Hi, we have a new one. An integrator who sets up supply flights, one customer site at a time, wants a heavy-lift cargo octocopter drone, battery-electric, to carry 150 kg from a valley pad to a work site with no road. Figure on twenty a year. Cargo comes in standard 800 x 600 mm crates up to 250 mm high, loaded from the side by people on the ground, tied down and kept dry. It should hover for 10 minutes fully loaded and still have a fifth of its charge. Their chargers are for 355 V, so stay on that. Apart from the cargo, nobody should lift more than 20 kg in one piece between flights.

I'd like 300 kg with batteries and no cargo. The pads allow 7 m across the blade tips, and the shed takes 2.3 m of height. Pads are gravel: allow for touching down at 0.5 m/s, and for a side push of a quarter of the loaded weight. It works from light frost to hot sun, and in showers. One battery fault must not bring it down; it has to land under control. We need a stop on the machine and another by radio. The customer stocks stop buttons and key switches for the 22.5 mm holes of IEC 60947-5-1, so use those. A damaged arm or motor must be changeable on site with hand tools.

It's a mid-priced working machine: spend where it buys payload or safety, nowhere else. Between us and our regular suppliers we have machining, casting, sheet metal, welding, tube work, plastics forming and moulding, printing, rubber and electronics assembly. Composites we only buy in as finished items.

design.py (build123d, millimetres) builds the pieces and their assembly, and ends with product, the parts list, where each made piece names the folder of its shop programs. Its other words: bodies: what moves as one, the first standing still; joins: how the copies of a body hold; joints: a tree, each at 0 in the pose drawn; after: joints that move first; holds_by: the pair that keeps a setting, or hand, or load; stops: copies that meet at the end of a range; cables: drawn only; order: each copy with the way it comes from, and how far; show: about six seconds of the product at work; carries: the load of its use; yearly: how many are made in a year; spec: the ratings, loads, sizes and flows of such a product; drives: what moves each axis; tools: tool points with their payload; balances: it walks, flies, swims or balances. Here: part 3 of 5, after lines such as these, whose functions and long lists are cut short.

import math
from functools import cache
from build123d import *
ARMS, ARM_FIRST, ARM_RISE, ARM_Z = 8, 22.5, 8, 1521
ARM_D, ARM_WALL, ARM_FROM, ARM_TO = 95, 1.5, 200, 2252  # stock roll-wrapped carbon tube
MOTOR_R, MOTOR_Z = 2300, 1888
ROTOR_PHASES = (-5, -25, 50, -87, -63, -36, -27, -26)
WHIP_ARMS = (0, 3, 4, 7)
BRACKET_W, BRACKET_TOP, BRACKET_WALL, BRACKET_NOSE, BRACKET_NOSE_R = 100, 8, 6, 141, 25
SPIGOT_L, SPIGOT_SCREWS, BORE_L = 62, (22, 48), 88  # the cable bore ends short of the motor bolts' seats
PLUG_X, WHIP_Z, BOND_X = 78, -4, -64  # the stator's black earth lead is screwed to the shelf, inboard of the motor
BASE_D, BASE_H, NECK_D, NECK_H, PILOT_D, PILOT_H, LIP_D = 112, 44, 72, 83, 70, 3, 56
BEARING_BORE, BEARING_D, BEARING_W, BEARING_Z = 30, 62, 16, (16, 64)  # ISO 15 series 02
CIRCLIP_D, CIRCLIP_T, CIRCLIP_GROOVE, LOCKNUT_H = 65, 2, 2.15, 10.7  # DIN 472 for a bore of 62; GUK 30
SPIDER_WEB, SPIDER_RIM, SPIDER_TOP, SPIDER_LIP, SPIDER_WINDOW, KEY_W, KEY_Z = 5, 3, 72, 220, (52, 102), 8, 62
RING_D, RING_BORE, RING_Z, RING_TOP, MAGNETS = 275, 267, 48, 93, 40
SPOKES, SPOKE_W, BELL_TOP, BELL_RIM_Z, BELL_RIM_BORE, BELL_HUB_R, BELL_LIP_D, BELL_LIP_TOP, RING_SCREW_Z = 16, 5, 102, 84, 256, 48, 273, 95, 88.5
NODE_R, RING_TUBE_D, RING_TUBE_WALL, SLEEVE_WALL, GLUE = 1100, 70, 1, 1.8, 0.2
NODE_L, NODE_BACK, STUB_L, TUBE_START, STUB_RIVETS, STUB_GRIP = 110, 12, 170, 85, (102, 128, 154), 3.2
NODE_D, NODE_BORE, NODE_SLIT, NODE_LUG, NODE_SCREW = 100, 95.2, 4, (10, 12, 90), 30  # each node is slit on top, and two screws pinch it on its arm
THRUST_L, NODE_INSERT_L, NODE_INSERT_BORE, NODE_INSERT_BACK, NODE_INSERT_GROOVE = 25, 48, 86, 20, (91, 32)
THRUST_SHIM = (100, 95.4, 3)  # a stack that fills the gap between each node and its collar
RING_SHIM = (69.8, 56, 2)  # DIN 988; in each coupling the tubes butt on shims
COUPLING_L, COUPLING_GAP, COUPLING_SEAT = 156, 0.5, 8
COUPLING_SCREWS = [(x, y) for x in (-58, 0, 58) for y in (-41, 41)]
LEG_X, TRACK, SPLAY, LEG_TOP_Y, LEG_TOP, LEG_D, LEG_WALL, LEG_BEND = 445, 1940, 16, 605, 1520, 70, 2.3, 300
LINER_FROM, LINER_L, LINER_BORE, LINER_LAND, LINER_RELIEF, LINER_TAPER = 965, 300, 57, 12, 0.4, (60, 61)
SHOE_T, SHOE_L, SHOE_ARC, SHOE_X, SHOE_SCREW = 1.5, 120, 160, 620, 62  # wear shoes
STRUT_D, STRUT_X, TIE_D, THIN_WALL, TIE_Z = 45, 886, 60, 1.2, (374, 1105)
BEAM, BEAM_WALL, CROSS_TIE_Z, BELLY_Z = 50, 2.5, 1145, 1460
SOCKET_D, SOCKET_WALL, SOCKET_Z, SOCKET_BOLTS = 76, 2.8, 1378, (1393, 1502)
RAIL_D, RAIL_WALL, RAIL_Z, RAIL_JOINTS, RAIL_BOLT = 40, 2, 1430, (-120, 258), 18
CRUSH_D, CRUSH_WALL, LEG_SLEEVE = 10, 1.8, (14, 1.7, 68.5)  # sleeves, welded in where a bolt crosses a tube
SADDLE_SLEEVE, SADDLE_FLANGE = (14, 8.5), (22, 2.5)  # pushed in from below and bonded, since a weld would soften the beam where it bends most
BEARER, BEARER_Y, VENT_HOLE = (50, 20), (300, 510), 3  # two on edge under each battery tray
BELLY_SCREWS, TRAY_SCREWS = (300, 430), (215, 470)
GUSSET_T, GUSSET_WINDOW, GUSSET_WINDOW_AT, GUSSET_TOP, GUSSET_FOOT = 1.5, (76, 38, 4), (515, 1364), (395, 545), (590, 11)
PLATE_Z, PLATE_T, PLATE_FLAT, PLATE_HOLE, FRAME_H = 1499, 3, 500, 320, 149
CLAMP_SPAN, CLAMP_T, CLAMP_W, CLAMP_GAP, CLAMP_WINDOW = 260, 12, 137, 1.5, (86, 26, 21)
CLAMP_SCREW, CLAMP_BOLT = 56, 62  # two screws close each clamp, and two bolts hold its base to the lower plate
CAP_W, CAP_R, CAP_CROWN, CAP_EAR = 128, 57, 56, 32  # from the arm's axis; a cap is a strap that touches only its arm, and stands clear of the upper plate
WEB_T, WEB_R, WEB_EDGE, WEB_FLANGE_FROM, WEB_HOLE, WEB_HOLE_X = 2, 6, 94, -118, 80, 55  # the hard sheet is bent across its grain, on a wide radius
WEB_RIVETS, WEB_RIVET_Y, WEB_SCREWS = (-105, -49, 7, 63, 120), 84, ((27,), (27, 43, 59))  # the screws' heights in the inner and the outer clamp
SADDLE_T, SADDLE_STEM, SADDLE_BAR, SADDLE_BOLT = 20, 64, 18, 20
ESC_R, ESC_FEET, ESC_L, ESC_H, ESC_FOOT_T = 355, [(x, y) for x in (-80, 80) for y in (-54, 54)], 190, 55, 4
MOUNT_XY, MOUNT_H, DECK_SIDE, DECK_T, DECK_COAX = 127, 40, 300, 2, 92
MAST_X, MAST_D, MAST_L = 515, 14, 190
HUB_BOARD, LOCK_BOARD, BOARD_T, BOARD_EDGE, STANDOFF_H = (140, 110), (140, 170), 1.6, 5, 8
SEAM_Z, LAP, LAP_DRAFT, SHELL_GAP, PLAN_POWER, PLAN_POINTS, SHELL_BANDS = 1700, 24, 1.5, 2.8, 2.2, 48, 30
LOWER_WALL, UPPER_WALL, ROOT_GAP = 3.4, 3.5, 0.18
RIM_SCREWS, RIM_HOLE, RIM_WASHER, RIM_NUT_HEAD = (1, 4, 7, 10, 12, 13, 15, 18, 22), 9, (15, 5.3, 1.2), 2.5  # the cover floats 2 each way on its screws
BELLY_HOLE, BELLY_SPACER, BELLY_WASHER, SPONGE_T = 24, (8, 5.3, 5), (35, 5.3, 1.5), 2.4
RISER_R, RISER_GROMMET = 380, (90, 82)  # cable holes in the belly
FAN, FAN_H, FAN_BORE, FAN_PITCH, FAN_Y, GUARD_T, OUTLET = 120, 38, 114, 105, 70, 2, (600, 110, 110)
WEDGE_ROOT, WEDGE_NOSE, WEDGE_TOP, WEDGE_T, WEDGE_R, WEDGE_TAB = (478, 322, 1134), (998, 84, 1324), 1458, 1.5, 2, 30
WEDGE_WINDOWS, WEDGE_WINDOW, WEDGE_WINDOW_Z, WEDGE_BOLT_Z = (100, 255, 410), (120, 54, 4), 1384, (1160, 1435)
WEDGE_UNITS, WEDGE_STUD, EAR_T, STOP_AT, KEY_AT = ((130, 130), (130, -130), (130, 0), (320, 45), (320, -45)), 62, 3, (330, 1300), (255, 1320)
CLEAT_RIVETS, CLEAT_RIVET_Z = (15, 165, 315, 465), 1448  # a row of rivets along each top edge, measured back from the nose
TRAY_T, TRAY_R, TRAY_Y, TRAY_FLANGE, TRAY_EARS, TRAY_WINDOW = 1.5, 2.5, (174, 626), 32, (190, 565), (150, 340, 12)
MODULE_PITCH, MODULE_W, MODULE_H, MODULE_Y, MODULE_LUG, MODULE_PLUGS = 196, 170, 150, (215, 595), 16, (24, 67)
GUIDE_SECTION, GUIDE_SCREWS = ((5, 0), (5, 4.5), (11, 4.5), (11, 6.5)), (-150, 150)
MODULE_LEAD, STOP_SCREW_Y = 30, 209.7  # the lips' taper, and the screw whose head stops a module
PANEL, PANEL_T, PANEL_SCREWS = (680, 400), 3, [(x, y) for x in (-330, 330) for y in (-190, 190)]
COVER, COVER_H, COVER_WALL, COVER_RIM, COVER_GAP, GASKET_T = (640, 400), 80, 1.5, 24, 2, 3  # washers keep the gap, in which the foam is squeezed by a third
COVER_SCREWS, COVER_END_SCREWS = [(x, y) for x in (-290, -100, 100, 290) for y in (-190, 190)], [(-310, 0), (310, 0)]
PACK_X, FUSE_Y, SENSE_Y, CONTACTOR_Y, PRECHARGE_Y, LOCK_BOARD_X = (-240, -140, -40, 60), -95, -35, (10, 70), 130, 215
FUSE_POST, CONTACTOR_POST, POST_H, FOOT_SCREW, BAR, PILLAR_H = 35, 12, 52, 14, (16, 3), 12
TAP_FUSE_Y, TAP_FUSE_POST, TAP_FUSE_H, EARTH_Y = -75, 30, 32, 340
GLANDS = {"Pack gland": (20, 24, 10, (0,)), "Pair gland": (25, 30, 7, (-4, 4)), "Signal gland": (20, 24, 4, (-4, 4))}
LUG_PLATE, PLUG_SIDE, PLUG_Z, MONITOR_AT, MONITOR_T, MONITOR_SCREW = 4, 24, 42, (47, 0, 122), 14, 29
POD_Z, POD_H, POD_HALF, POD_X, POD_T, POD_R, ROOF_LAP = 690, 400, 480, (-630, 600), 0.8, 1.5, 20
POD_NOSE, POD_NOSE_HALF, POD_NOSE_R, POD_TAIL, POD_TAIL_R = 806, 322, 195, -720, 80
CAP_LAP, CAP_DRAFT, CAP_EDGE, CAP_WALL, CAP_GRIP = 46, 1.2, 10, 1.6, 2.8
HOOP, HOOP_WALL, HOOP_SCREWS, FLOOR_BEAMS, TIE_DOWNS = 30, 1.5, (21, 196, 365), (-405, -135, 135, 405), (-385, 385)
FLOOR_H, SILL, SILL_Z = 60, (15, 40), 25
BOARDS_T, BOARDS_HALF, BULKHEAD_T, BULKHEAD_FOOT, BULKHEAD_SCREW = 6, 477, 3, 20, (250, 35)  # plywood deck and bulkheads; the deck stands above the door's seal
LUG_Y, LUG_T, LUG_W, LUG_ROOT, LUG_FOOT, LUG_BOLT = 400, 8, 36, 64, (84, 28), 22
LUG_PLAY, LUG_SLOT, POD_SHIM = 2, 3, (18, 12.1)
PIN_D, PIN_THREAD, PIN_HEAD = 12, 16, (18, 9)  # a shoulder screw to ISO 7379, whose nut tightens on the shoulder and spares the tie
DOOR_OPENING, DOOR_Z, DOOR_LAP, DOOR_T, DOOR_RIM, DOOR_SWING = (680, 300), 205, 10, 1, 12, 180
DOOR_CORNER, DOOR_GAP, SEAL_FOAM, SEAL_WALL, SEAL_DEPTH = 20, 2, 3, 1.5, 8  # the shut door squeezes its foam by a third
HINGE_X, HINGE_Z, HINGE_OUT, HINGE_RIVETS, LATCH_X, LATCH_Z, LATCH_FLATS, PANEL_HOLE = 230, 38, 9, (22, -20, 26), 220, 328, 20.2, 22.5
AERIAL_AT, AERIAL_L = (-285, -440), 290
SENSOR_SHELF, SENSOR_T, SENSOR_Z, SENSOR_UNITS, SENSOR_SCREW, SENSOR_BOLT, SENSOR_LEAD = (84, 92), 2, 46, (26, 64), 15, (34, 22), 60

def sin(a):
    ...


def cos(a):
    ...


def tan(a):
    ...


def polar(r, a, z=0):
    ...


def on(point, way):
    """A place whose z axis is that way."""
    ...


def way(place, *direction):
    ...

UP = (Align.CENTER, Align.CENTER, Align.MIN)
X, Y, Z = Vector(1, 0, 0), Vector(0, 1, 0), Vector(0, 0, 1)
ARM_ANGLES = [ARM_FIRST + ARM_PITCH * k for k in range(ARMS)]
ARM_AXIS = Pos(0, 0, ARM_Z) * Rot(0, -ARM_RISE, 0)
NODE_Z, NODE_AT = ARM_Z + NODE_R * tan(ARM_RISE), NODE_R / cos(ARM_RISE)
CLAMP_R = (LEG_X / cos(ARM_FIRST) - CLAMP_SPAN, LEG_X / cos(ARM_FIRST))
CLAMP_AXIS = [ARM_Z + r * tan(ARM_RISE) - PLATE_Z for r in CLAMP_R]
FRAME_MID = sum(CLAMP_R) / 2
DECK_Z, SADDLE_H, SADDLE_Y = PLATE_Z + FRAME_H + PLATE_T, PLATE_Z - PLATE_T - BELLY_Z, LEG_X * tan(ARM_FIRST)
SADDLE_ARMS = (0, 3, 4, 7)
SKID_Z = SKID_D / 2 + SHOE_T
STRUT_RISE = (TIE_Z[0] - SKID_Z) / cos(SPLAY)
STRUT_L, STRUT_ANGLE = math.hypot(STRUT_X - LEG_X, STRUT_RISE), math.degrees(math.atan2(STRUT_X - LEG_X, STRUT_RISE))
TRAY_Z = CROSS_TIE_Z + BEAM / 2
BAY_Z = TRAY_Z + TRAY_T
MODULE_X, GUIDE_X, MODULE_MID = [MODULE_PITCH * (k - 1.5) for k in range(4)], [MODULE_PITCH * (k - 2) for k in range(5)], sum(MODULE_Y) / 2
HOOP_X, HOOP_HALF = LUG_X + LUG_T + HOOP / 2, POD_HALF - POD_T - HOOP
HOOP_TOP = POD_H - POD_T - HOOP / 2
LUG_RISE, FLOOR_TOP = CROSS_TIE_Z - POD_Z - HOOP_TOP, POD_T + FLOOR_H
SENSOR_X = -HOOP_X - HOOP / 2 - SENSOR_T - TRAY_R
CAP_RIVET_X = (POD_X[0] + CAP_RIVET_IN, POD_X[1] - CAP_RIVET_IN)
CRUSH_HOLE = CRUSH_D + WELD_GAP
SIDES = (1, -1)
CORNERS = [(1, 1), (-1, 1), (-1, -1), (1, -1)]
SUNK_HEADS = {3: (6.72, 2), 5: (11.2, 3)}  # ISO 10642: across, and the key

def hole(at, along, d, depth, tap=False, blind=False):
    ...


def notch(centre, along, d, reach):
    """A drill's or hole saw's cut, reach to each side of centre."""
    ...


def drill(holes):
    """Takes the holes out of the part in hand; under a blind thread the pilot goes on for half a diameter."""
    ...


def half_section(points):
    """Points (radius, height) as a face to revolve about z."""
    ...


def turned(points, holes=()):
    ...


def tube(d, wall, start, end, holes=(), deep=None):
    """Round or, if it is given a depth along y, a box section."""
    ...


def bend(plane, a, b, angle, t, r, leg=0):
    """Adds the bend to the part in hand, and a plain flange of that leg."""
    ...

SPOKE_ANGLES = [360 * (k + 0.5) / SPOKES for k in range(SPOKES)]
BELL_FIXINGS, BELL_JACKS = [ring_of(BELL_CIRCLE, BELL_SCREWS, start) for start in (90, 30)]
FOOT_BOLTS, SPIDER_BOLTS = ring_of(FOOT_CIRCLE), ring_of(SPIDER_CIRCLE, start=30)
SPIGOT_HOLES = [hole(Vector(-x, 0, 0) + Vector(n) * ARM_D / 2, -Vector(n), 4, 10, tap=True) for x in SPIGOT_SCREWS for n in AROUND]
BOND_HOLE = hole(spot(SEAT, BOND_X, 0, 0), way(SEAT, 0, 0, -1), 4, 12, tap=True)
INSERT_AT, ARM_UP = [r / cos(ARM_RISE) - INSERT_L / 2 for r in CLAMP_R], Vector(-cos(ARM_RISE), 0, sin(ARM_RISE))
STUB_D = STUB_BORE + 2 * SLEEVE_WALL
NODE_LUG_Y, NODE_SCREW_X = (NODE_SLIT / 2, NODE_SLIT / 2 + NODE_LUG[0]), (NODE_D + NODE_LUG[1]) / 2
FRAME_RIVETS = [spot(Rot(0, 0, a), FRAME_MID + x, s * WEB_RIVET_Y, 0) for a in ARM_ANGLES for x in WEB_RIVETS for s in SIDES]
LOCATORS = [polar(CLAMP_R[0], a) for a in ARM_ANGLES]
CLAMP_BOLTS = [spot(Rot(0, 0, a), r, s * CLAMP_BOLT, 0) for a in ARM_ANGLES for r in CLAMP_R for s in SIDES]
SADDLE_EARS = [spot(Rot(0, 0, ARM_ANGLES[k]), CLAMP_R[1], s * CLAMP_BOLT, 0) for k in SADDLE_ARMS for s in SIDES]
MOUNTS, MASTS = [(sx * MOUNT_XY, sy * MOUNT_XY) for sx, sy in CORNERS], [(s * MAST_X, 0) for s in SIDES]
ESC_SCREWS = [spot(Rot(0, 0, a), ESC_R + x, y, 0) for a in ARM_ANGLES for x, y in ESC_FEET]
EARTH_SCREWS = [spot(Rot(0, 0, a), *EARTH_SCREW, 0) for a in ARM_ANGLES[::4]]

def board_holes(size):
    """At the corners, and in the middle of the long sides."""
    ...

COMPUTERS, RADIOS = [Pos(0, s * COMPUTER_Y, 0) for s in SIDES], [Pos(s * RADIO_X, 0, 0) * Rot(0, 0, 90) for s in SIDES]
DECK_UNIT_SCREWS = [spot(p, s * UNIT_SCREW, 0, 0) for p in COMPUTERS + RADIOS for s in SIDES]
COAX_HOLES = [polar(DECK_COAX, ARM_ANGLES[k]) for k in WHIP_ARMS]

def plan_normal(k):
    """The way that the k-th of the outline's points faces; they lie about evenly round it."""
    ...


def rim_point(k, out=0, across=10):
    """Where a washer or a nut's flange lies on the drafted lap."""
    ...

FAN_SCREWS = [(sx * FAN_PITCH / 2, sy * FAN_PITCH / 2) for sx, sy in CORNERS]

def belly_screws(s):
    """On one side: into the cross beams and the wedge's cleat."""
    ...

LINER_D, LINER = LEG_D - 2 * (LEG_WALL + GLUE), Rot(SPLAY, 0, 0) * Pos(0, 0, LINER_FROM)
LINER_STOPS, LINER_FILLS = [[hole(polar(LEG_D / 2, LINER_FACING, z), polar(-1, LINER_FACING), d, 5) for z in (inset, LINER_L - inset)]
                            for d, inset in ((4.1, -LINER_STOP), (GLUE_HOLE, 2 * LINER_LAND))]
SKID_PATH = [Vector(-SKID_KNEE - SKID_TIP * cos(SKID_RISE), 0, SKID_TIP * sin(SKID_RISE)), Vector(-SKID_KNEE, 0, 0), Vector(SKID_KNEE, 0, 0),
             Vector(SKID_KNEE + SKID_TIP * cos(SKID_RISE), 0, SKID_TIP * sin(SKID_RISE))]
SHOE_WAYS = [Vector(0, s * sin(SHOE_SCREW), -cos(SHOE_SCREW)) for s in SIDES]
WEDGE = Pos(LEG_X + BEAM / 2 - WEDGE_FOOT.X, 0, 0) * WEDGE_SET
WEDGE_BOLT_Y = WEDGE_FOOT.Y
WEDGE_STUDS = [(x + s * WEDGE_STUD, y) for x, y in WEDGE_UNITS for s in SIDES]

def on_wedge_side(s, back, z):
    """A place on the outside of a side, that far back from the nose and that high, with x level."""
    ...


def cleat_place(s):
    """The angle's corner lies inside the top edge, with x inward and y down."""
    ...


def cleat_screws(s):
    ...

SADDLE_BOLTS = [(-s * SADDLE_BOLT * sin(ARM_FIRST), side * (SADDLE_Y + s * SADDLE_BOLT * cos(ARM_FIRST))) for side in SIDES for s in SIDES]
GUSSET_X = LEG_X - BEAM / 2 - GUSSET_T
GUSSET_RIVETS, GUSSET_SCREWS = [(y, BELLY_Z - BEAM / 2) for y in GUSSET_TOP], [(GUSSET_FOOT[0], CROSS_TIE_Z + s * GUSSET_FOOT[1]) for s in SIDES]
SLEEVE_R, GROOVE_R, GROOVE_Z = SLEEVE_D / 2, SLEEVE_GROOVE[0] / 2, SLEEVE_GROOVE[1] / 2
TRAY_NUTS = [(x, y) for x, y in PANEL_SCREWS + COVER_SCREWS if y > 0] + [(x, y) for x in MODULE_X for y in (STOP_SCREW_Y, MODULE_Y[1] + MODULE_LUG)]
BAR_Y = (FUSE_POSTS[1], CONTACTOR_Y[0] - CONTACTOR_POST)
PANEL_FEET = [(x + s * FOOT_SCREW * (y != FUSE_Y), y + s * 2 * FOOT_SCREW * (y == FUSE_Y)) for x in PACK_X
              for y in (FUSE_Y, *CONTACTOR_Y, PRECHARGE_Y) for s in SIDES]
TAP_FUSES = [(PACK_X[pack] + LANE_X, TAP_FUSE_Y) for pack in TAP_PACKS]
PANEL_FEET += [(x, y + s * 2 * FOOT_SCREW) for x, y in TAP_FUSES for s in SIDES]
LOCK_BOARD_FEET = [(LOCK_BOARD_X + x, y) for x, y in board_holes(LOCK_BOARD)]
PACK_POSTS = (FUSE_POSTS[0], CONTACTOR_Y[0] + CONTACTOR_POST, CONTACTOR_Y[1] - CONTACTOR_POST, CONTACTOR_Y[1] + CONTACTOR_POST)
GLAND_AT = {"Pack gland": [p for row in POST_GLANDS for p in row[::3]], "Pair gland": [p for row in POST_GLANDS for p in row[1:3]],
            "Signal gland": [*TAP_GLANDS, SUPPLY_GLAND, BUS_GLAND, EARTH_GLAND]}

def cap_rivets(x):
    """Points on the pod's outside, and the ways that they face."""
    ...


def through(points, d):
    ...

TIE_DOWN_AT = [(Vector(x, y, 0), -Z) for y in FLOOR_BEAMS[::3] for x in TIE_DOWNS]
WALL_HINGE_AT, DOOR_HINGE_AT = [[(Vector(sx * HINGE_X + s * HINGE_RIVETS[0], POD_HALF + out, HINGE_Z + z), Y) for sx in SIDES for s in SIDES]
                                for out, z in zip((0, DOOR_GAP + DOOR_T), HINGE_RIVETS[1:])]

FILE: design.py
def cap_body(nose, inset, past=0):
    """An end of the pod as a solid: its side view and its plan in one, with the edge between them rounded."""
    inset += POD_T
    s, joint, tip = (1, POD_X[1], POD_NOSE + POD_T) if nose else (-1, POD_X[0], POD_TAIL - POD_T)
    rim, end = joint - s * (CAP_LAP + past), tip - s * inset
    slope = math.degrees(math.atan2(POD_HALF - POD_NOSE_HALF, POD_NOSE - joint - 10)) if nose else 5
    knee = joint + s * (10 - inset * tan(slope / 2))

    def less(x):
        return inset + (s * (x - joint) + CAP_LAP) * tan(CAP_DRAFT)

    with BuildPart() as part:
        with BuildSketch(Plane.XZ) as side:
            Polygon(*[(rim, less(rim)), (end, less(end)), (end, POD_H - less(end)), (rim, POD_H - less(rim))][::s], align=None)
            fillet(side.vertices().group_by(Axis.X)[-nose], (POD_NOSE_R if nose else POD_TAIL_R) - inset)
        extrude(amount=POD_HALF + 10, both=True)
        with BuildSketch() as plan:
            corners = [(rim, POD_HALF - less(rim)), (knee, POD_HALF - less(knee)), (knee + s * 250, POD_HALF - less(knee) - 250 * tan(slope))]
            Polygon(*[*[(x, -y) for x, y in corners], *corners[::-1]][::s], align=None)
            fillet([v for v in plan.vertices() if abs(v.X - knee) < 1], 80 - inset)
        extrude(amount=POD_H, both=True, mode=Mode.INTERSECT)
        flanks = [f for f in part.faces() if abs(f.normal_at().Y) > 0.5]
        fillet(edges_between(part.part, flanks, rim), CAP_EDGE + POD_T - inset)
    return part.part


def edges_between(solid, flanks, rim):
    """The edges that the flanks share with top, end and bottom."""
    others = [e for f in solid.faces() if f not in flanks and abs(f.center().X - rim) > 1 for e in f.edges()]
    return [e for f in flanks for e in f.edges() if e in others]


def pod_cap(nose):
    with BuildPart() as part:
        add(cap_body(nose, 0))
        add(cap_body(nose, CAP_WALL, past=5), mode=Mode.SUBTRACT)
        drill(through(cap_rivets(CAP_RIVET_X[nose]), 4.1))
    return part.part


@cache
def make_pod_nose():
    return pod_cap(True)


@cache
def make_pod_tail():
    return pod_cap(False)


def hoop_pilots(middle, points):
    """In the outer face of a hoop's beam or bearer, whose axis is at that height; they also vent it for welding."""
    return [hole((HOOP / 2, middle - z, s * y), -X, 3.4, 5) for y, z in points for s in SIDES]


BULKHEAD_SCREWS = [(s * BULKHEAD_SCREW[0], z) for s in SIDES for z in (BULKHEAD_SCREW[1], HOOP_TOP)]
HOOP_BEAM_HOLES = ([notch((0, 0, sy * LUG_Y + s * LUG_BOLT), X, CRUSH_HOLE, HOOP / 2 + 3) for sy in SIDES for s in SIDES]
                   + hoop_pilots(HOOP_TOP, [(BULKHEAD_SCREW[0], HOOP_TOP)]))
FLOOR_BEARER_HOLES = hoop_pilots(FLOOR_TOP - FLOOR_H / 2, [BULKHEAD_SCREW, (SENSOR_BOLT[0], SENSOR_Z - SENSOR_BOLT[1])])
SILL_HOLES = [hole((SILL[0] / 2, p.Z - SILL_Z, p.X), -X, 4.1, 4) for p, _ in WALL_HINGE_AT]
HOOP_POST_Z = (POD_T + 3, POD_H - POD_T - 3)
HOOP_POST_HOLES = [hole((0, HOOP / 2, z), -Y, 3.4, 5) for z in HOOP_SCREWS]
FLOOR_BEAM_HOLES = [notch((0, 0, z), X, CRUSH_HOLE, FLOOR_H / 2 + 3) for z in TIE_DOWNS] + [hole((0, HOOP / 2, 0), -Y, VENT_HOLE, 4)]
FLOOR_BEAM_HALF, LUG_HOLES = HOOP_X - HOOP / 2, [hole((0, LUG_RISE, LUG_T), -Z, PIN_D + 0.3, LUG_T + 4)]


@cache
def make_hoop_beam():
    return tube(HOOP, HOOP_WALL, -HOOP_HALF, HOOP_HALF, HOOP_BEAM_HOLES, HOOP)


@cache
def make_floor_bearer():
    return tube(HOOP, HOOP_WALL, -HOOP_HALF, HOOP_HALF, FLOOR_BEARER_HOLES, FLOOR_H)


@cache
def make_door_sill():
    return tube(SILL[0], HOOP_WALL, -FLOOR_BEAM_HALF, FLOOR_BEAM_HALF, SILL_HOLES, SILL[1])


@cache
def make_hoop_post():
    return tube(HOOP, HOOP_WALL, *HOOP_POST_Z, HOOP_POST_HOLES, HOOP)


@cache
def make_floor_beam():
    return tube(FLOOR_H, THIN_WALL, -FLOOR_BEAM_HALF, FLOOR_BEAM_HALF, FLOOR_BEAM_HOLES, HOOP)


@cache
def make_hoop_sleeve():
    return tube(CRUSH_D, CRUSH_WALL, -HOOP / 2, HOOP / 2)


@cache
def make_floor_sleeve():
    return tube(CRUSH_D, CRUSH_WALL, -FLOOR_H / 2, FLOOR_H / 2)


@cache
def make_pod_deck():
    """A socket reaches the aerial's nut through the large hole."""
    with BuildPart() as part:
        with BuildSketch():
            RectangleRounded(2 * FLOOR_BEAM_HALF - 2, 2 * BOARDS_HALF, 6)
            with Locations(*[p for p, _ in TIE_DOWN_AT]):
                Circle(7 / 2, mode=Mode.SUBTRACT)
            with Locations(AERIAL_AT):
                Circle(15, mode=Mode.SUBTRACT)
        extrude(amount=BOARDS_T)
    return part.part


@cache
def make_pod_bulkhead():
    """It closes a hoop, and is notched for the lugs' nuts and the sensors' bracket."""
    top = POD_H - POD_T - 2
    with BuildPart() as part:
        with BuildSketch():
            with Locations((0, (BULKHEAD_FOOT + top) / 2)):
                Rectangle(2 * BOARDS_HALF, top - BULKHEAD_FOOT)
            with Locations(*[(s * BOARDS_HALF, top) for s in SIDES]):
                RectangleRounded(2 * (BOARDS_HALF - LUG_Y + 2 * LUG_BOLT), 2 * HOOP, 6, mode=Mode.SUBTRACT)
            RectangleRounded(SENSOR_SHELF[0] + 8, 2 * SENSOR_Z + 8, 6, mode=Mode.SUBTRACT)
            with Locations(*BULKHEAD_SCREWS):
                Circle(4.5 / 2, mode=Mode.SUBTRACT)
        extrude(amount=BULKHEAD_T)
    return part.part

@cache
def make_pod_lug():
    with BuildPart() as part:
        with BuildSketch():
            RectangleRounded(*LUG_FOOT, 4)
            flank = (LUG_ROOT / 2, LUG_RISE - LUG_FOOT[1] / 2)
            touch = polar(LUG_W / 2, math.degrees(math.atan2(*flank) - math.asin(LUG_W / 2 / math.hypot(*flank)))) + Y * LUG_RISE
            Polygon((-LUG_ROOT / 2, LUG_FOOT[1] / 2), (LUG_ROOT / 2, LUG_FOOT[1] / 2), (touch.X, touch.Y), (-touch.X, touch.Y), align=None)
            with Locations((0, LUG_RISE)):
                Circle(LUG_W / 2)
            with Locations(*[(s * LUG_BOLT, 0) for s in SIDES]):
                SlotOverall(6.6 + 2 * LUG_SLOT, 6.6, mode=Mode.SUBTRACT)
        extrude(amount=LUG_T)
        drill(LUG_HOLES)
    return part.part


PIN_L, PIN_R = BEAM + LUG_PLAY + LUG_T, PIN_D / 2 - 0.02


@cache
def make_pod_pin():
    (across, high), tip = PIN_HEAD, -PIN_L - PIN_THREAD
    return socket_head([(0, tip), (5, tip), (5, -PIN_L), (PIN_R, -PIN_L), (PIN_R, 0), (across / 2, 0), (across / 2, high), (0, high)], 6, 5)


DOOR = Plane((0, POD_HALF + DOOR_GAP, DOOR_Z), x_dir=-X, z_dir=Y).location


@cache
def make_door_seal():
    """It covers the opening's edge; the wall's outer face is z = 0."""
    with BuildPart() as part:
        with BuildSketch(Plane.XY.offset(-POD_T - SEAL_WALL)):
            for out, mode in ((SEAL_DEPTH, Mode.ADD), (-SEAL_WALL, Mode.SUBTRACT)):
                RectangleRounded(DOOR_OPENING[0] + 2 * out, DOOR_OPENING[1] + 2 * out, DOOR_CORNER + out, mode=mode)
        extrude(amount=SEAL_WALL + POD_T + SEAL_FOAM)
        with BuildSketch():
            Rectangle(2 * DOOR_OPENING[0], 2 * DOOR_OPENING[1])
            RectangleRounded(*DOOR_OPENING, DOOR_CORNER, mode=Mode.SUBTRACT)
        extrude(amount=-POD_T, mode=Mode.SUBTRACT)
    return part.part


def latch_hole():
    with BuildSketch() as sketch:
        Circle(PANEL_HOLE / 2)
        Rectangle(LATCH_FLATS, PANEL_HOLE + 1, mode=Mode.INTERSECT)
    return sketch.sketch


@cache
def make_pod_door():
    """It lies on the seal, with its rims turned out, and hangs clear under the pod when open."""
    wide, high = DOOR_OPENING[0] / 2 + DOOR_LAP, DOOR_OPENING[1] / 2 + DOOR_LAP
    with BuildPart() as part:
        with BuildSketch():
            Rectangle(2 * wide, 2 * high)
            with Locations(*[(s * LATCH_X, LATCH_Z - DOOR_Z) for s in SIDES]):
                add(latch_hole(), mode=Mode.SUBTRACT)
            with Locations(*[(p.X, p.Z - DOOR_Z) for p, _ in DOOR_HINGE_AT]):
                Circle(4.1 / 2, mode=Mode.SUBTRACT)
        extrude(amount=DOOR_T)
        for a, b in (((-wide, -high + 36), (-wide, high - 4)), ((4 - wide, high), (wide - 4, high)), ((wide, high - 4), (wide, -high + 36))):
            bend(Plane.XY, a, b, 90, DOOR_T, WEDGE_R, leg=DOOR_RIM)
        bend(Plane.XY, (HINGE_X - 40, -high), (40 - HINGE_X, -high), 90, DOOR_T, WEDGE_R, leg=DOOR_RIM - 2)
    return part.part


LEAF_T, KNUCKLE_BACK = 3, 4


def hinge_leaf(back, z0, z1, rivet_z):
    with BuildPart() as part:
        with Locations((0, back + LEAF_T / 2, (z0 + z1) / 2)):
            Box(60, LEAF_T, z1 - z0)
        drill([notch((s * HINGE_RIVETS[0], back, rivet_z), Y, 4.1, 5) for s in SIDES])
    return part.part


@cache
def make_hinge_wall_leaf():
    """Its axis is x. The pad under the middle knuckle stops the door."""
    with BuildPart() as part:
        add(hinge_leaf(-HINGE_OUT, -30, 0, HINGE_RIVETS[1]))
        with Locations(*[(s * 21, 0, 0) for s in SIDES]):
            Cylinder(5, 18, rotation=(0, 90, 0))
            Box(18, HINGE_OUT, 4, align=(Align.CENTER, Align.MAX, Align.MAX))
        Cylinder(2, 60, rotation=(0, 90, 0))
        with Locations((0, -KNUCKLE_BACK, -11)):
            Box(20, HINGE_OUT - KNUCKLE_BACK, 8, align=(Align.CENTER, Align.MAX, Align.CENTER))
    return part.part


@cache
def make_hinge_door_leaf():
    with BuildPart() as part:
        add(hinge_leaf(DOOR_GAP + DOOR_T - HINGE_OUT, 8, 34, HINGE_RIVETS[2]))
        Cylinder(5, 23.6, rotation=(0, 90, 0))
        with Locations((0, 0, 9)):
            Box(23.6, 2 * KNUCKLE_BACK, 14)
        Cylinder(2.05, 60, rotation=(0, 90, 0), mode=Mode.SUBTRACT)
    return part.part


@cache
def make_latch_body():
    """The door's inner face is z = 0."""
    with BuildPart() as part:
        revolve(half_section([(6.05, -12), (11, -12), (11, DOOR_T), (17, DOOR_T), (17, DOOR_T + 4), (6.05, DOOR_T + 4)]), Axis.Z)
        with Locations(*[(s * (LATCH_FLATS / 2 + 1.9), 0, -12) for s in SIDES]):
            Box(4, PANEL_HOLE, 12 + DOOR_T, align=UP, mode=Mode.SUBTRACT)
    return part.part


@cache
def make_latch_knob():
    with BuildPart() as part:
        revolve(half_section([(0, -12.1), (6, -12.1), (6, DOOR_T + 4.05), (9, DOOR_T + 4.05), (9, DOOR_T + 7), (0, DOOR_T + 7)]), Axis.Z)
        with Locations((0, 0, DOOR_T + 7)):
            Box(5, 34, 13, align=UP)
        with Locations((0, 0, -15)):
            Box(8, 8, 3, align=UP)
        drill([hole((0, 0, -15), Z, 5, 10)])
    return part.part


@cache
def make_latch_cam():
    with BuildPart() as part:
        with Locations((0, 12, -15)):
            Box(14, 40, 2.9, align=UP)
        with Locations((0, 31, -15)):
            Box(14, 4, 15 - DOOR_GAP - POD_T - SEAL_WALL, align=UP)
        Box(8.1, 8.1, 40, mode=Mode.SUBTRACT)
    return part.part


@cache
def make_eye_nut():
    with BuildPart() as part:
        with Locations((0, 0, 18)):
            Cylinder(18, 8, rotation=(90, 0, 0))
        Cylinder(10, 8.5, align=UP)
        with Locations((0, 0, 18.5)):
            Cylinder(10, 20, rotation=(90, 0, 0), mode=Mode.SUBTRACT)
        Cylinder(3, 10, align=UP, mode=Mode.SUBTRACT)
    return part.part


@cache
def make_rod_aerial():
    return turned([(0, -12), (5, -12), (5, 0), (9, 0), (9, 12), (6, 24), (4, AERIAL_L), (0, AERIAL_L)])


# ---- Standard fasteners
HEADS = {3: (5.5, 5.7, 1.65, 2), 4: (7, 7.6, 2.2, 2.5), 5: (8.5, 9.5, 2.75, 3), 6: (10, 10.5, 3.3, 4), 8: (13, 14, 4.4, 5), 10: (16, 17.5, 5.5, 6)}
WASHERS = {"Washer M6": (12, 6.4, 1.6), "Washer M8": (16, 8.4, 1.6), "Washer M10": (20, 10.5, 2), "Rim washer": RIM_WASHER, "Belly washer": BELLY_WASHER,
           "Cover washer": (12, 6.4, COVER_GAP)}
NUTS = {4: (7, 3.2, 5), 5: (8, 4.7, 6.2), 6: (10, 5.2, 7), 10: (16, 8.4, 11.4)}


def socket_head(points, key, depth):
    with BuildPart() as part:
        revolve(half_section(points), Axis.Z)
        with BuildSketch(Plane.XY.offset(points[-1][1])):
            RegularPolygon(key / 2, 6, major_radius=False)
        extrude(amount=-depth, mode=Mode.SUBTRACT)
    return part.part


@cache
def make_cap_screw(d, length):
    r = HEADS[d][0] / 2
    return socket_head([(0, -length), (d / 2, -length), (d / 2, 0), (r, 0), (r, d), (0, d)], {3: 2.5, 4: 3, 5: 4, 6: 5, 8: 6, 10: 8}[d], 0.55 * d)


@cache
def make_button_screw(d, length):
    _, across, high, key = HEADS[d]
    return socket_head([(0, -length), (d / 2, -length), (d / 2, 0), (across / 2, 0), (across / 2, 0.25 * high), (0.65 * key, high), (0, high)], key, 0.6 * high)


@cache
def make_countersunk_screw(d, length):
    across, key = SUNK_HEADS[d]
    return socket_head([(0, -length), (d / 2, -length), (d / 2, (d - across) / 2), (across / 2, 0), (0, 0)], key, 0.55 * key)


@cache
def make_tapping_screw():
    return turned([(0, -9.5), (0.4, -9.5), (2.1, -6.1), (2.1, 0), (4, 0), (4, 2), (2.6, 3.5), (0, 3.5)])


@cache
def make_nut(d, thin=False):
    flats, high, collar = NUTS[d]
    with BuildPart() as part:
        with BuildSketch():
            RegularPolygon(flats / 2, 6, major_radius=False)
        extrude(amount=d / 2 if thin else high)
        if not thin:
            Cylinder(0.47 * flats, collar, align=UP)
        Hole(d / 2)
    return part.part


@cache
def make_clinch_nut():
    d, shank, body, high = 6, 8.75, 11, 4
    return turned([(d / 2, -0.9), (shank / 2, -0.9), (shank / 2, 0), (body / 2, 0), (body / 2, high), (d / 2, high)])


@cache
def make_rivet(grip, d=4):
    head = [(d / 2, 0), (0.875 * d, 0), (d / 2, 0.45 * d), (0, 0.6 * d)]
    return turned([(r, -grip - z) for r, z in head[::-1]] + head)


@cache
def make_plain(d, bore, length):
    """A washer, a clinch standoff or a clinch stud."""
    return turned([(bore / 2, 0), (d / 2, 0), (d / 2, length), (bore / 2, length)])


# ---- Places and joins, in the order of assembly
AT, JOINS, ORDER, BODIES = {}, [], [], {"airframe": []}
FLIP, TURNS, ALONG_X = Rot(180, 0, 0), [Rot(0, 0, a) for a in (0, 180)], Rot(0, 90, 0)


def xyz(v):
    return [round(c, 4) + 0 for c in Vector(v)]


def fit(steps, name, places, local=Z, travel=60, join=None, to=(), via=None):
    """Places copies of a piece, which come from that way of their own and before that from via, joins each to those in to, and gives their names."""
    names, ways = [], {}
    for place in places if isinstance(places, list) else [places]:
        AT.setdefault(name, []).append(place)
        names.append(f"{name}-{len(AT[name])}")
        ways.setdefault(tuple(xyz(way(place, *Vector(local).normalized()))), []).append(names[-1])
    for along, put in ways.items():
        steps.append({"put": put, **({"from": list(along), "travel": travel} if via is None else {"path": [xyz(Vector(along) * travel), xyz(via)]})})
    JOINS.extend([a, b, join] for a in names for b in to)
    return names


def fit_group(steps, name, built, along=Z, travel=200, **more):
    steps += [{"group": name, "steps": built}, {"put": ["@" + name], **(more or {"from": xyz(along), "travel": travel})}]


def fit_unit(steps, names, places, local, travel):
    """The fixed and the moving part of a bought unit go in together."""
    apart = []
    both = [fit(apart, name, places, local, travel)[0] for name in names]
    steps.append({**apart[0], "put": both})
    return both


def bolt_through(steps, name, heads, grip, nut, travel=100, via=None):
    fit(steps, name, heads, travel=travel)
    fit(steps, nut, [head * Pos(0, 0, -grip) * FLIP for head in heads], travel=14, via=via)


def washed(steps, screw, seats, washer="Washer M6", travel=30):
    """Screws, each with a washer on its seat."""
    fit(steps, washer, seats, travel=travel)
    fit(steps, screw, [seat * Pos(0, 0, WASHERS[washer][2]) for seat in seats], travel=travel)


def at(frame, points, z, turn=Location()):
    return [frame * Pos(p[0], p[1], z) * turn for p in map(tuple, points)]


def lying(origin, x_dir, z_dir):
    return Plane(origin, x_dir=x_dir, z_dir=z_dir).location


def flush_nuts(steps, d, places, wall):
    """Rivet nuts give a full thread in a thin wall."""
    fit(steps, f"Flush rivet nut M{d}", places, travel=20, join="crimp", to=wall)


def gusset_places(turn, points, depth=0):
    return [turn * on((GUSSET_X + depth, s * y, z), -X) for s in SIDES for y, z in points]


def lined_leg(steps, foot):
    """The liner goes in before anything is welded."""
    leg, liner = fit(steps, "Leg", foot), foot * LINER
    lower, upper = [liner * on(h["at"], -h["along"]) for h in LINER_STOPS]
    fit(steps, "Liner rivet", upper, travel=15)
    fit(steps, "Leg liner", liner, -Z, LINER_FROM + LINER_L, "glue", leg)
    fit(steps, "Liner rivet", lower, travel=15)
    return leg, fit(steps, "Leg foot", foot * Rot(SPLAY, 0, 0), -Z, 30, "weld", leg)


def gear_side(steps, turn):
    foot, second = turn * Pos(0, TRACK / 2, SKID_Z), []
    lean = foot * Rot(SPLAY, 0, 0)
    legs, feet = [a + b for a, b in zip(lined_leg(steps, foot * Pos(-LEG_X, 0, 0)), lined_leg(second, foot * Pos(LEG_X, 0, 0)))]
    fit(steps, "Side tie", [lean * lying((0, 0, (z - SKID_Z) / cos(SPLAY)), Z, X) for z in TIE_Z], join="weld", to=legs)
    fit_group(steps, legs[1].lower().replace("-", " "), second, way(turn, 1, 0, 0), 60)
    for s, leg in zip((-1, 1), legs):
        fit(steps, "Leg sleeve", [turn * on((s * LEG_X, LEG_TOP_Y, z), X * s) for z in SOCKET_BOLTS], join="weld", to=[leg])
    skid = fit(steps, "Skid", foot, way(Rot(SPLAY, 0, 0), 0, 0, -1), 250, "weld", feet)
    for s, leg in zip((-1, 1), legs):
        place = lean * lying((s * LEG_X, 0, STRUT_RISE), (-s * cos(STRUT_ANGLE), 0, -sin(STRUT_ANGLE)), (s * sin(STRUT_ANGLE), 0, -cos(STRUT_ANGLE)))
        fit(steps, "Strut", place, -X, 100, "weld", [leg, *skid])
    return legs, skid, foot


def landing_gear():
    """TIG-welded in a jig, with the top frame's sockets as its gauge, and painted as one."""
    steps, other, ties = [], [], []
    left, right = gear_side(steps, TURNS[0]), gear_side(other, TURNS[1])
    for k, turn in enumerate(TURNS):
        ties += fit(steps, "Cross tie", turn * lying((LEG_X, 0, CROSS_TIE_Z), X, Y), Z * -SIDES[k], join="weld", to=[left[0][1 - k], right[0][k]])
    fit(steps, "Beam sleeve", [on((LEG_X, s * WEDGE_BOLT_Y, WEDGE_BOLT_Z[0]), X) for s in SIDES], join="weld", to=ties[:1])
    fit(steps, "Tray bearer", [lying((0, s * y, TRAY_Z - BEARER[0] / 2), Z, X) for y in BEARER_Y for s in SIDES], X, join="weld", to=ties)
    fit_group(steps, "right gear", other, -Y)
    for turn, tie in zip(TURNS, ties):
        flush_nuts(steps, 5, at(turn, [(LEG_X, s * y) for y in TRAY_SCREWS for s in SIDES], TRAY_Z) + gusset_places(turn, GUSSET_SCREWS, GUSSET_T), [tie])
    for _, skid, foot in (left, right):
        fit(steps, "Skid cap", [foot * on(end, end - knee) for end, knee in (SKID_PATH[:2], SKID_PATH[:1:-1])], join="glue", to=skid)
        shoes = [foot * Pos(s * SHOE_X, 0, 0) for s in SIDES]
        fit(steps, "Wear shoe", shoes, -Z)
        fit(steps, "Tapping screw", [shoe * on(n * SKID_Z, n) for shoe in shoes for n in SHOE_WAYS], travel=20)
    ORDER.extend(steps)


BAY, PANEL_TOP = Pos(0, 0, BAY_Z), Pos(0, 0, BAY_Z + PANEL_T)
COVER_SEAT = PANEL_TOP * Pos(0, 0, COVER_GAP)
LOCK = PANEL_TOP * Pos(LOCK_BOARD_X, 0, PILLAR_H)
MODULES = [[Pos(x, 0, BAY_Z) * turn * Pos(0, MODULE_Y[1], 0) for x in MODULE_X] for turn in TURNS]
MONITOR = MODULES[1][1] * lying(MONITOR_AT, X, Y)
EARTHS = [turn * Pos(LEG_X, EARTH_Y, TRAY_Z) for turn in TURNS]


def battery_bay():
    for k, turn in enumerate(TURNS):
        steps, tray = [], turn * Pos(0, 0, TRAY_Z)
        sheet = fit(steps, "Battery tray", tray)
        fit(steps, "Clinch nut M6", at(tray, TRAY_NUTS, 0, FLIP), travel=20, join="press", to=sheet)
        fit(steps, "Clinch stud", EARTHS[k], -Z, 20, "press", sheet)
        fit(steps, "Lock nut M4", EARTHS[k] * Pos(0, 0, TRAY_T), travel=20)
        fit(steps, "Battery guide", at(tray, [(x, MODULE_MID) for x in GUIDE_X], TRAY_T))
        fit(steps, "Screw M4x8", at(tray, [(x, MODULE_MID + y) for x in GUIDE_X for y in GUIDE_SCREWS], 0, FLIP), travel=20)
        fit(steps, "Screw M6x8", at(tray, [(x, STOP_SCREW_Y) for x in MODULE_X], TRAY_T), travel=20)
        fit_group(ORDER, f"tray {k + 1}", steps, travel=450)
        fit(ORDER, "Button screw M5x12", at(tray, [(s * LEG_X, y) for s in SIDES for y in TRAY_SCREWS], TRAY_T), travel=20)
    steps = []
    panel = fit(steps, "Switchgear panel", BAY)
    for name, points in GLAND_AT.items():
        fit(steps, name, at(BAY, points, 0, FLIP), travel=20)
        fit(steps, f"Gland nut M{GLANDS[name][0]}", at(PANEL_TOP, points, 0), travel=20)
    for name, ys in (("Fuse", [FUSE_Y]), ("Contactor", CONTACTOR_Y), ("Precharge unit", [PRECHARGE_Y])):
        fit(steps, name, at(PANEL_TOP, [(x, y) for x in PACK_X for y in ys], 0), travel=80)
    fit(steps, "Tap fuse", at(PANEL_TOP, TAP_FUSES, 0), travel=80)
    fit(steps, "Screw M4x12", at(BAY, PANEL_FEET, 0, FLIP), travel=20)
    for k, x in enumerate(PACK_X):
        link = []
        bar = fit(link, "Bus bar", PANEL_TOP * Pos(x, 0, POST_H))
        fit(link, "Current sensor", PANEL_TOP * Pos(x, SENSE_Y, POST_H + BAR[1] / 2), Y, 70, "glue", bar)
        fit_group(steps, f"link {k + 1}", link, travel=40)
    fit(steps, "Screw M6x12", at(PANEL_TOP, [(x, y) for x in PACK_X for y in BAR_Y], POST_H + BAR[1]), travel=20)
    fit(steps, "Screw M6x12", at(PANEL_TOP, [(x, y) for x in PACK_X for y in PACK_POSTS], POST_H), travel=20)
    fit(steps, "Board pillar", at(PANEL_TOP, LOCK_BOARD_FEET, 0), travel=80)
    fit(steps, "Screw M3x10", at(BAY, LOCK_BOARD_FEET, 0, FLIP), travel=20)
    fit(steps, "Interlock board", LOCK, travel=80)
    fit(steps, "Screw M3x6", at(LOCK, board_holes(LOCK_BOARD), BOARD_T), travel=20)
    fit(steps, "Cover gasket", PANEL_TOP, travel=100, join="glue", to=panel)
    fit(steps, "Cover washer", at(PANEL_TOP, COVER_SCREWS + COVER_END_SCREWS, 0), travel=20)
    fit_group(ORDER, "switchgear", steps, travel=450)
    washed(ORDER, "Button screw M6x12", at(PANEL_TOP, PANEL_SCREWS, 0))


def close_switchgear():
    """The cover goes on when the harness is connected."""
    fit(ORDER, "Switchgear cover", COVER_SEAT, travel=75, via=Y * -900)
    washed(ORDER, "Button screw M6x16", at(COVER_SEAT, COVER_SCREWS + COVER_END_SCREWS, COVER_WALL), travel=120)
    fit(ORDER, "Lock nut M6", at(BAY, COVER_END_SCREWS, 0, FLIP), travel=20)


def top_frame():
    """A welded end at the front and at the rear, and two rails coupled between them."""
    ends, frame = [], []
    for turn, stub in zip(TURNS, ("Front rail stub", "Rear rail stub")):
        steps = []
        beam = fit(steps, "Cross beam", turn * lying((LEG_X, 0, BELLY_Z - BEAM / 2), X, Y))
        for s in SIDES:
            socket = fit(steps, "Leg socket", turn * Pos(LEG_X, s * LEG_TOP_Y, SOCKET_Z), Y * s, join="weld", to=beam)
            fit(steps, stub, turn * lying((LEG_X, s * LEG_TOP_Y, RAIL_Z), Z, -X), join="weld", to=socket)
        if not ends:
            fit(steps, "Beam sleeve", [on((LEG_X, s * WEDGE_BOLT_Y, WEDGE_BOLT_Z[1]), X) for s in SIDES], join="weld", to=beam)
        fit(steps, "Saddle sleeve", at(turn * Pos(LEG_X, 0, BELLY_Z), SADDLE_BOLTS, -BEAM), -Z, join="glue", to=beam)
        flush_nuts(steps, 5, at(turn, [(LEG_X, s * y) for y in BELLY_SCREWS for s in SIDES], BELLY_Z), beam)
        ends.append(steps)
    frame += ends[1]
    couplings = [[lying((x, s * LEG_TOP_Y, RAIL_Z), Z, X) for s in SIDES] for x in RAIL_JOINTS]
    fit(frame, "Rail coupling", couplings[0])
    fit(frame, "Middle rail", [place * Pos(0, 0, 0.5) for place in couplings[0]])
    fit(frame, "Rail coupling", couplings[1])
    fit_group(frame, "front end", ends[0], X, 80)
    fit(frame, "Screw M6x55", [place * on((-SLEEVE_R, 0, s * RAIL_BOLT), -X) for pair in couplings for place in pair for s in SIDES], travel=70)
    for s in SIDES:
        fit(ORDER, "Knee gusset", [turn * lying((GUSSET_X + GUSSET_T * (s < 0), 0, 0), Y * s, X * s) for turn in TURNS], Z * -s, 10.5, via=Z * 420)
    fit(ORDER, "Button screw M5x12", [place for turn in TURNS for place in gusset_places(turn, GUSSET_SCREWS)], travel=20, via=Z * -150)
    fit_group(ORDER, "top frame", frame)
    socket_bolts(SOCKET_BOLTS[0], 1)
    fit(ORDER, "Gusset rivet", [place for turn in TURNS for place in gusset_places(turn, GUSSET_RIVETS)], travel=20, via=Z * 120)


def socket_bolts(z, side):
    bolt_through(ORDER, "Socket bolt", [on((sx * (LEG_X + side * SOCKET_D / 2), sy * LEG_TOP_Y, z), X * sx * side) for sx, sy in CORNERS], SOCKET_D,
                 "Lock nut M10")


STOP, KEY = [WEDGE * on_wedge_side(1, *place).location for place in (STOP_AT, KEY_AT)]
UNITS = at(WEDGE, WEDGE_UNITS, WEDGE_T)


def wedge():
    steps = []
    sheet = fit(steps, "Wedge bracket", WEDGE)
    fit(steps, "Clinch stud", at(WEDGE, WEDGE_STUDS, 0), -Z, 20, "press", sheet)
    for name, places in (("Converter", UNITS[:2]), ("Buffer battery", UNITS[2]), ("Stop receiver", UNITS[3:])):
        fit(steps, name, places, travel=20, via=Z * 350)
    fit(steps, "Lock nut M4", at(WEDGE, WEDGE_STUDS, WEDGE_T + EAR_T), travel=20)
    for name, seat in (("Stop button", STOP), ("Key switch", KEY)):
        fit(steps, name, seat)
        fit(steps, "Panel nut", seat * Pos(0, 0, -WEDGE_T) * FLIP)
    for s in SIDES:
        cleat = fit(steps, "Wedge cleat", cleat_place(s), -Y, 30)
        fit(steps, "Cleat rivet", [WEDGE * on_wedge_side(s, back, CLEAT_RIVET_Z).location for back in CLEAT_RIVETS], travel=15)
        flush_nuts(steps, 5, [Pos(p) for p in cleat_screws(s)], cleat)
    fit_group(ORDER, "wedge", steps, X, 800)
    bolt_through(ORDER, "Bolt M6x60", [on((LEG_X + BEAM / 2 + WEDGE_T, s * WEDGE_BOLT_Y, z), X) for s in SIDES for z in WEDGE_BOLT_Z],
                 BEAM + WEDGE_T, "Lock nut M6", 70, via=Z * -60)


SEAM = Pos(0, 0, SEAM_Z)


def shell(name, steps):
    """Its halves are hot-gas welded."""
    left = fit(steps, name + " left", SEAM)
    return left + fit(steps, name + " right", SEAM, -Y, join="weld", to=left)


def rim_places(s, *seat):
    return [SEAM * on((p.X, s * p.Y, 0), polar(1, s * plan_normal(k))) for k in RIM_SCREWS for p in [rim_point(k, *seat)]]


FANS = [Pos(0, s * FAN_Y, BELLY_Z) for s in SIDES]


def lower_shell():
    steps = []
    for s, half in zip(SIDES, shell("Lower shell", steps)):
        fit(steps, "Rivet nut", rim_places(s), travel=20, join="crimp", to=[half])
        fit(steps, "Belly grommet", [Pos(polar(RISER_R, s * a, BELLY_Z)) for a in (45, 135)], travel=20, join="snap", to=[half])
    for fan in FANS:
        fit(steps, "Fan", fan * Pos(0, 0, LOWER_WALL))
        fit(steps, "Fan guard", fan * FLIP)
        fit(steps, "Button screw M4x12", at(fan, FAN_SCREWS, -GUARD_T, FLIP), travel=20)
    fit_group(ORDER, "lower shell", steps)
    seats = at(Pos(0, 0, BELLY_Z), belly_screws(1) + belly_screws(-1), 0)
    fit(ORDER, "Sponge grommet", seats, travel=20)
    fit(ORDER, "Belly spacer", seats, travel=20)
    washed(ORDER, "Button screw M5x16", [seat * Pos(0, 0, BELLY_SPACER[2]) for seat in seats], "Belly washer", 20)
    socket_bolts(SOCKET_BOLTS[1], -1)


ARM_TURNS = [Rot(0, 0, a) for a in ARM_ANGLES]
NODES = [polar(NODE_R, a, NODE_Z) for a in ARM_ANGLES]
NODE_SLEEVES = [lying(node, way(turn * ARM_AXIS, 0, 0, 1), way(turn * ARM_AXIS, 1, 0, 0)) * Pos(0, 0, -NODE_BACK) for node, turn in zip(NODES, ARM_TURNS)]


def ring_brace():
    """Each half ring is bonded and riveted in a jig, on four mandrels that stand as the arms do, and drops into the shell."""
    sleeves, cut_ends = {}, []
    for name, chain in (("front ring", (6, 7, 0, 1)), ("rear ring", (2, 3, 4, 5))):
        steps, tube_before = [], []
        for k in chain:
            node, outward = [], way(ARM_TURNS[k] * ARM_AXIS, 1, 0, 0)
            toward = [(NODES[(k + s) % ARMS] - NODES[k]).normalized() for s in (-1, 1)]
            back, ahead = [lying(NODES[k], outward - t * outward.dot(t), t) for t in toward]
            sleeves[k] = fit(node, "Node sleeve", NODE_SLEEVES[k])
            fit(node, "Node lug", [NODE_SLEEVES[k], NODE_SLEEVES[k] * FLIP], X, 30, "weld", sleeves[k])
            stubs = fit(node, "Node stub", [back, ahead], join="weld", to=sleeves[k])
            fit_group(steps, f"node {k + 1}", node, -toward[0], 120)
            JOINS.extend([tube, stubs[0], "glue"] for tube in tube_before)
            if k == chain[0]:
                cut_ends += fit(steps, "Ring half tube", back * Pos(0, 0, TUBE_START), travel=120, join="glue", to=stubs[:1])
            tube_before = fit(steps, "Ring half tube" if k == chain[-1] else "Ring tube", ahead * Pos(0, 0, TUBE_START), travel=120, join="glue", to=stubs[1:])
            fit(steps, "Stub rivet", [stub * on((STUB_D / 2, 0, z), X) for stub in (back, ahead) for z in STUB_RIVETS], travel=15)
        cut_ends += tube_before
        fit_group(ORDER, name, steps)
    return sleeves, (cut_ends[1:3], cut_ends[::3])


def arm_seat(turn):
    """Two clamp bases between two webs."""
    steps, webs = [], [turn * lying((FRAME_MID, s * CLAMP_W / 2, PLATE_Z + FRAME_H / 2), X, Y * s) for s in SIDES]
    fit(steps, "Shear web", webs[0])
    for name, r in zip(("Inner clamp base", "Outer clamp base"), CLAMP_R):
        fit(steps, name, turn * Pos(r, 0, PLATE_Z), -Y)
    fit(steps, "Shear web", webs[1])
    fit(steps, "Screw M6x12", [turn * on((r, s * (CLAMP_W / 2 + WEB_T), PLATE_Z + z), Y * s) for s in SIDES for r, heights in zip(CLAMP_R, WEB_SCREWS)
                               for z in heights], travel=20)
    return steps


def centre_frame():
    """The lower plate is built up on the bench, and its saddles reach through the belly onto the cross beams."""
    steps, under = [], Pos(0, 0, PLATE_Z - PLATE_T)
    fit(steps, "Lower plate", under)
    for k, turn in enumerate(ARM_TURNS):
        fit_group(steps, f"arm seat {k + 1}", arm_seat(turn))
    fit(steps, "Screw M6x16", at(under, [p for p in CLAMP_BOLTS if p not in SADDLE_EARS], 0, FLIP), travel=30)
    fit(steps, "Frame rivet", at(under, FRAME_RIVETS, 0, FLIP), travel=15)
    fit(steps, "Frame saddle", [ARM_TURNS[k] * Pos(CLAMP_R[1], 0, BELLY_Z) for k in SADDLE_ARMS], -Z)
    fit(steps, "Screw M6x35", at(under, SADDLE_EARS, -SADDLE_BAR, FLIP))
    fit_group(ORDER, "lower frame", steps, travel=300)
    washed(ORDER, "Saddle bolt", [place for turn in TURNS for place in at(turn * Pos(LEG_X, 0, BELLY_Z), SADDLE_BOLTS, -BEAM - SADDLE_FLANGE[1], FLIP)],
           "Washer M8", 80)


MOTORS = [turn * Pos(MOTOR_R, 0, MOTOR_Z) for turn in ARM_TURNS]
ROTORS = [Pos(motor.position) * Rot(0, 0, phase) for motor, phase in zip(MOTORS, ROTOR_PHASES)]


def arm(k, sleeve):
    steps, end, axis = [], [], ARM_TURNS[k] * ARM_AXIS
    along, tip = axis * ALONG_X, axis * Pos(ARM_TO, 0, 0)
    pipe = fit(steps, "Arm tube", along, join="clamp", to=sleeve)
    fit(steps, "Node insert", along * Pos(0, 0, NODE_AT - NODE_INSERT_BACK), -Z, NODE_R - ARM_FROM + NODE_INSERT_L, "glue", pipe)
    fit(steps, "Thrust collar", NODE_SLEEVES[k] * Pos(0, 0, NODE_L / 2 + THRUST_SHIM[2]), -Z, NODE_R, "glue", pipe)
    fit(steps, "Thrust shim", NODE_SLEEVES[k] * Pos(0, 0, NODE_L / 2), -Z, NODE_R)
    for name, z in zip(("Tube insert", "Root insert"), INSERT_AT[::-1]):
        seat = along * Pos(0, 0, z)
        insert = fit(steps, name, seat, -Z, 340, "glue", pipe)
    fit(steps, "Cable bung", seat, -Z, 60, "glue", insert)
    bracket = fit(end, "Tip bracket", tip, join="glue", to=pipe)
    fit(end, "Grommet", tip * ALONG_X * Pos(0, 0, 2), -Z, 90, "glue", bracket)
    fit(end, "Cable bung", tip * ALONG_X * Pos(0, 0, -SPIGOT_L), -Z, 30, "glue", bracket)
    fit_group(steps, f"tip {k + 1}", end, way(axis, 1, 0, 0), 90)
    fit(steps, "Button screw M4x6", [tip * on(h["at"], -h["along"]) for h in (*SPIGOT_HOLES, BOND_HOLE)], travel=20)
    fit_group(ORDER, f"arm {k + 1}", steps, way(axis, 1, 0, 0), 1500)
    return pipe

def motor(k):
    steps, bell, fixed, turning = [], [], MOTORS[k], ROTORS[k]
    base = fit(steps, "Motor base", fixed)
    upper = fit_unit(steps, ("Upper bearing outer", "Upper bearing inner"), turning * Pos(0, 0, BEARING_Z[1]), -Z, 100)
    spacers = turning * Pos(0, 0, BEARING_Z[0] + BEARING_W)
    fit(steps, "Outer spacer", spacers, -Z, 80)
    moving = fit(steps, "Inner spacer", spacers, -Z, 80)
    lower = fit_unit(steps, ("Lower bearing outer", "Lower bearing inner"), turning * Pos(0, 0, BEARING_Z[0]), -Z, 50)
    fit(steps, "Circlip", fixed * Pos(0, 0, BEARING_Z[0] - CIRCLIP_T), -Z, 30, "snap", base)
    JOINS.extend([outer, *base, "press"] for outer, _ in (upper, lower))
    spider = fit(steps, "Stator spider", fixed)
    fit(steps, "Screw M5x16", at(fixed, SPIDER_BOLTS, BASE_H + SPIDER_WEB), travel=50)
    fit(steps, "Stator", fixed, join="glue", to=spider)
    moving += [upper[1], lower[1], *fit(steps, "Rotor shaft", turning, travel=100),
               *fit(steps, "Shaft locknut", turning * Pos(0, 0, BEARING_Z[0] - LOCKNUT_H), -Z, 30)]
    moving += fit(bell, "Rotor bell", turning) + fit(bell, "Magnet ring", turning, -Z)
    moving += fit(bell, "Ring screw", [turning * on(polar(RING_D / 2, a, RING_SCREW_Z), polar(1, a)) for a in SPOKE_ANGLES], travel=20)
    fit_group(steps, f"bell {k + 1}", bell, travel=80)
    moving += fit(steps, "Bell screw", at(turning, BELL_FIXINGS, BELL_TOP), travel=40)
    fit(ORDER, "Sensor plug", fixed * Pos(PLUG_X, 0, 0))
    fit(ORDER, "Screw M4x16", fixed * Pos(PLUG_X, 0, -BRACKET_TOP) * FLIP, travel=30)
    fit_group(ORDER, f"motor {k + 1}", steps, travel=60)
    fit(ORDER, "Motor bolt", at(fixed, FOOT_BOLTS, -BRACKET_TOP, FLIP), travel=110)
    if k in WHIP_ARMS:
        fit(ORDER, "Whip aerial", fixed * Pos(BRACKET_NOSE, 0, WHIP_Z), X, 20)
    BODIES[f"rotor {k + 1}"] = moving


DECK, TRAY = Pos(0, 0, DECK_Z), Pos(0, 0, DECK_Z + MOUNT_H)
HUB = TRAY * Pos(0, 0, STANDOFF_H)
ESCS = [turn * Pos(ESC_R, 0, DECK_Z) for turn in ARM_TURNS]


def close_frame(pipes, cut_ends):
    for name, r, axis in zip(("Inner clamp", "Outer clamp"), CLAMP_R, CLAMP_AXIS):
        fit(ORDER, name + " cap", [turn * Pos(r, 0, PLATE_Z + axis + CAP_CROWN) * Rot(0, 180, 0) for turn in ARM_TURNS], -Z, 200)
        fit(ORDER, "Screw M6x45", [turn * Pos(r, s * CLAMP_SCREW, PLATE_Z + axis + CAP_EAR) for turn in ARM_TURNS for s in SIDES], travel=120)
        JOINS.extend([f"{name} cap-{k}", pipe, "clamp"] for k, pipe in enumerate(pipes, 1))
    steps = []
    plate = fit(steps, "Upper plate", DECK * Pos(0, 0, -PLATE_T))
    flush_nuts(steps, 4, at(DECK, ESC_SCREWS + EARTH_SCREWS, 0), plate)
    flush_nuts(steps, 5, at(DECK, MOUNTS, 0), plate)
    fit(steps, "Aerial mast", at(DECK, MASTS, 0))
    fit(steps, "Button screw M6x16", at(DECK, MASTS, -PLATE_T, FLIP), travel=30)
    fit_group(ORDER, "upper plate", steps, travel=150)
    fit(ORDER, "Screw M4x8", at(DECK, EARTH_SCREWS, 0), travel=30)
    fit(ORDER, "Locating screw", at(Pos(0, 0, PLATE_Z), LOCATORS, CLAMP_AXIS[0] + CAP_CROWN), travel=80)
    fit(ORDER, "Frame rivet", at(DECK, FRAME_RIVETS, 0), travel=15)
    bolt_through(ORDER, "Bolt M5x35", [sleeve * on((NODE_SCREW_X, NODE_LUG_Y[1], s * NODE_SCREW), Y) for sleeve in NODE_SLEEVES for s in SIDES],
                 2 * NODE_LUG_Y[1], "Lock nut M5", 40)
    for s, tubes in zip(SIDES, cut_ends):
        joint = Pos(0, s * NODE_R * cos(ARM_FIRST), NODE_Z)
        fit(ORDER, "Coupling bottom", joint * FLIP, join="clamp", to=tubes)
        fit(ORDER, "Ring shim", joint * ALONG_X * Pos(0, 0, -RING_SHIM[2] / 2), -X, 100)
        fit(ORDER, "Coupling top", joint, join="clamp", to=tubes)
        fit(ORDER, "Screw M5x20", at(joint, COUPLING_SCREWS, COUPLING_SEAT))


def avionics():
    fit(ORDER, "Motor controller", ESCS, travel=150)
    fit(ORDER, "Screw M4x14", at(DECK, ESC_SCREWS, ESC_FOOT_T), travel=70)
    fit(ORDER, "Satellite receiver", at(DECK, MASTS, MAST_L), travel=30)
    fit(ORDER, "Rubber mount", at(DECK, MOUNTS, 0), travel=100)
    steps = []
    sheet = fit(steps, "Avionics tray", TRAY)
    fit(steps, "Clinch standoff", at(TRAY, board_holes(HUB_BOARD), 0), -Z, 20, "press", sheet)
    fit(steps, "Tray grommet", at(TRAY, COAX_HOLES, 0), travel=20, join="snap", to=sheet)
    for name, places in (("Flight computer", COMPUTERS), ("Radio", RADIOS)):
        fit(steps, name, [TRAY * Pos(0, 0, DECK_T) * place for place in places])
    fit(steps, "Screw M4x8", at(TRAY, DECK_UNIT_SCREWS, 0, FLIP), travel=20)
    fit(steps, "Hub board", HUB)
    fit(steps, "Screw M3x6", at(HUB, board_holes(HUB_BOARD), BOARD_T), travel=20)
    fit_group(ORDER, "avionics", steps)
    fit(ORDER, "Button screw M5x10", at(TRAY, MOUNTS, DECK_T), travel=20)


POD = Pos(0, 0, POD_Z)
SENSORS = POD * lying((SENSOR_X, 0, SENSOR_Z), -Y, -Z)
HINGES = [POD * Pos(s * HINGE_X, POD_HALF + HINGE_OUT, HINGE_Z) for s in SIDES]
LATCHES = [POD * DOOR * Pos(s * LATCH_X, LATCH_Z - DOOR_Z, 0) for s in SIDES]


def rivets(steps, name, points, out=0):
    return fit(steps, name, [POD * on(p + n * out, n) for p, n in points], travel=15)
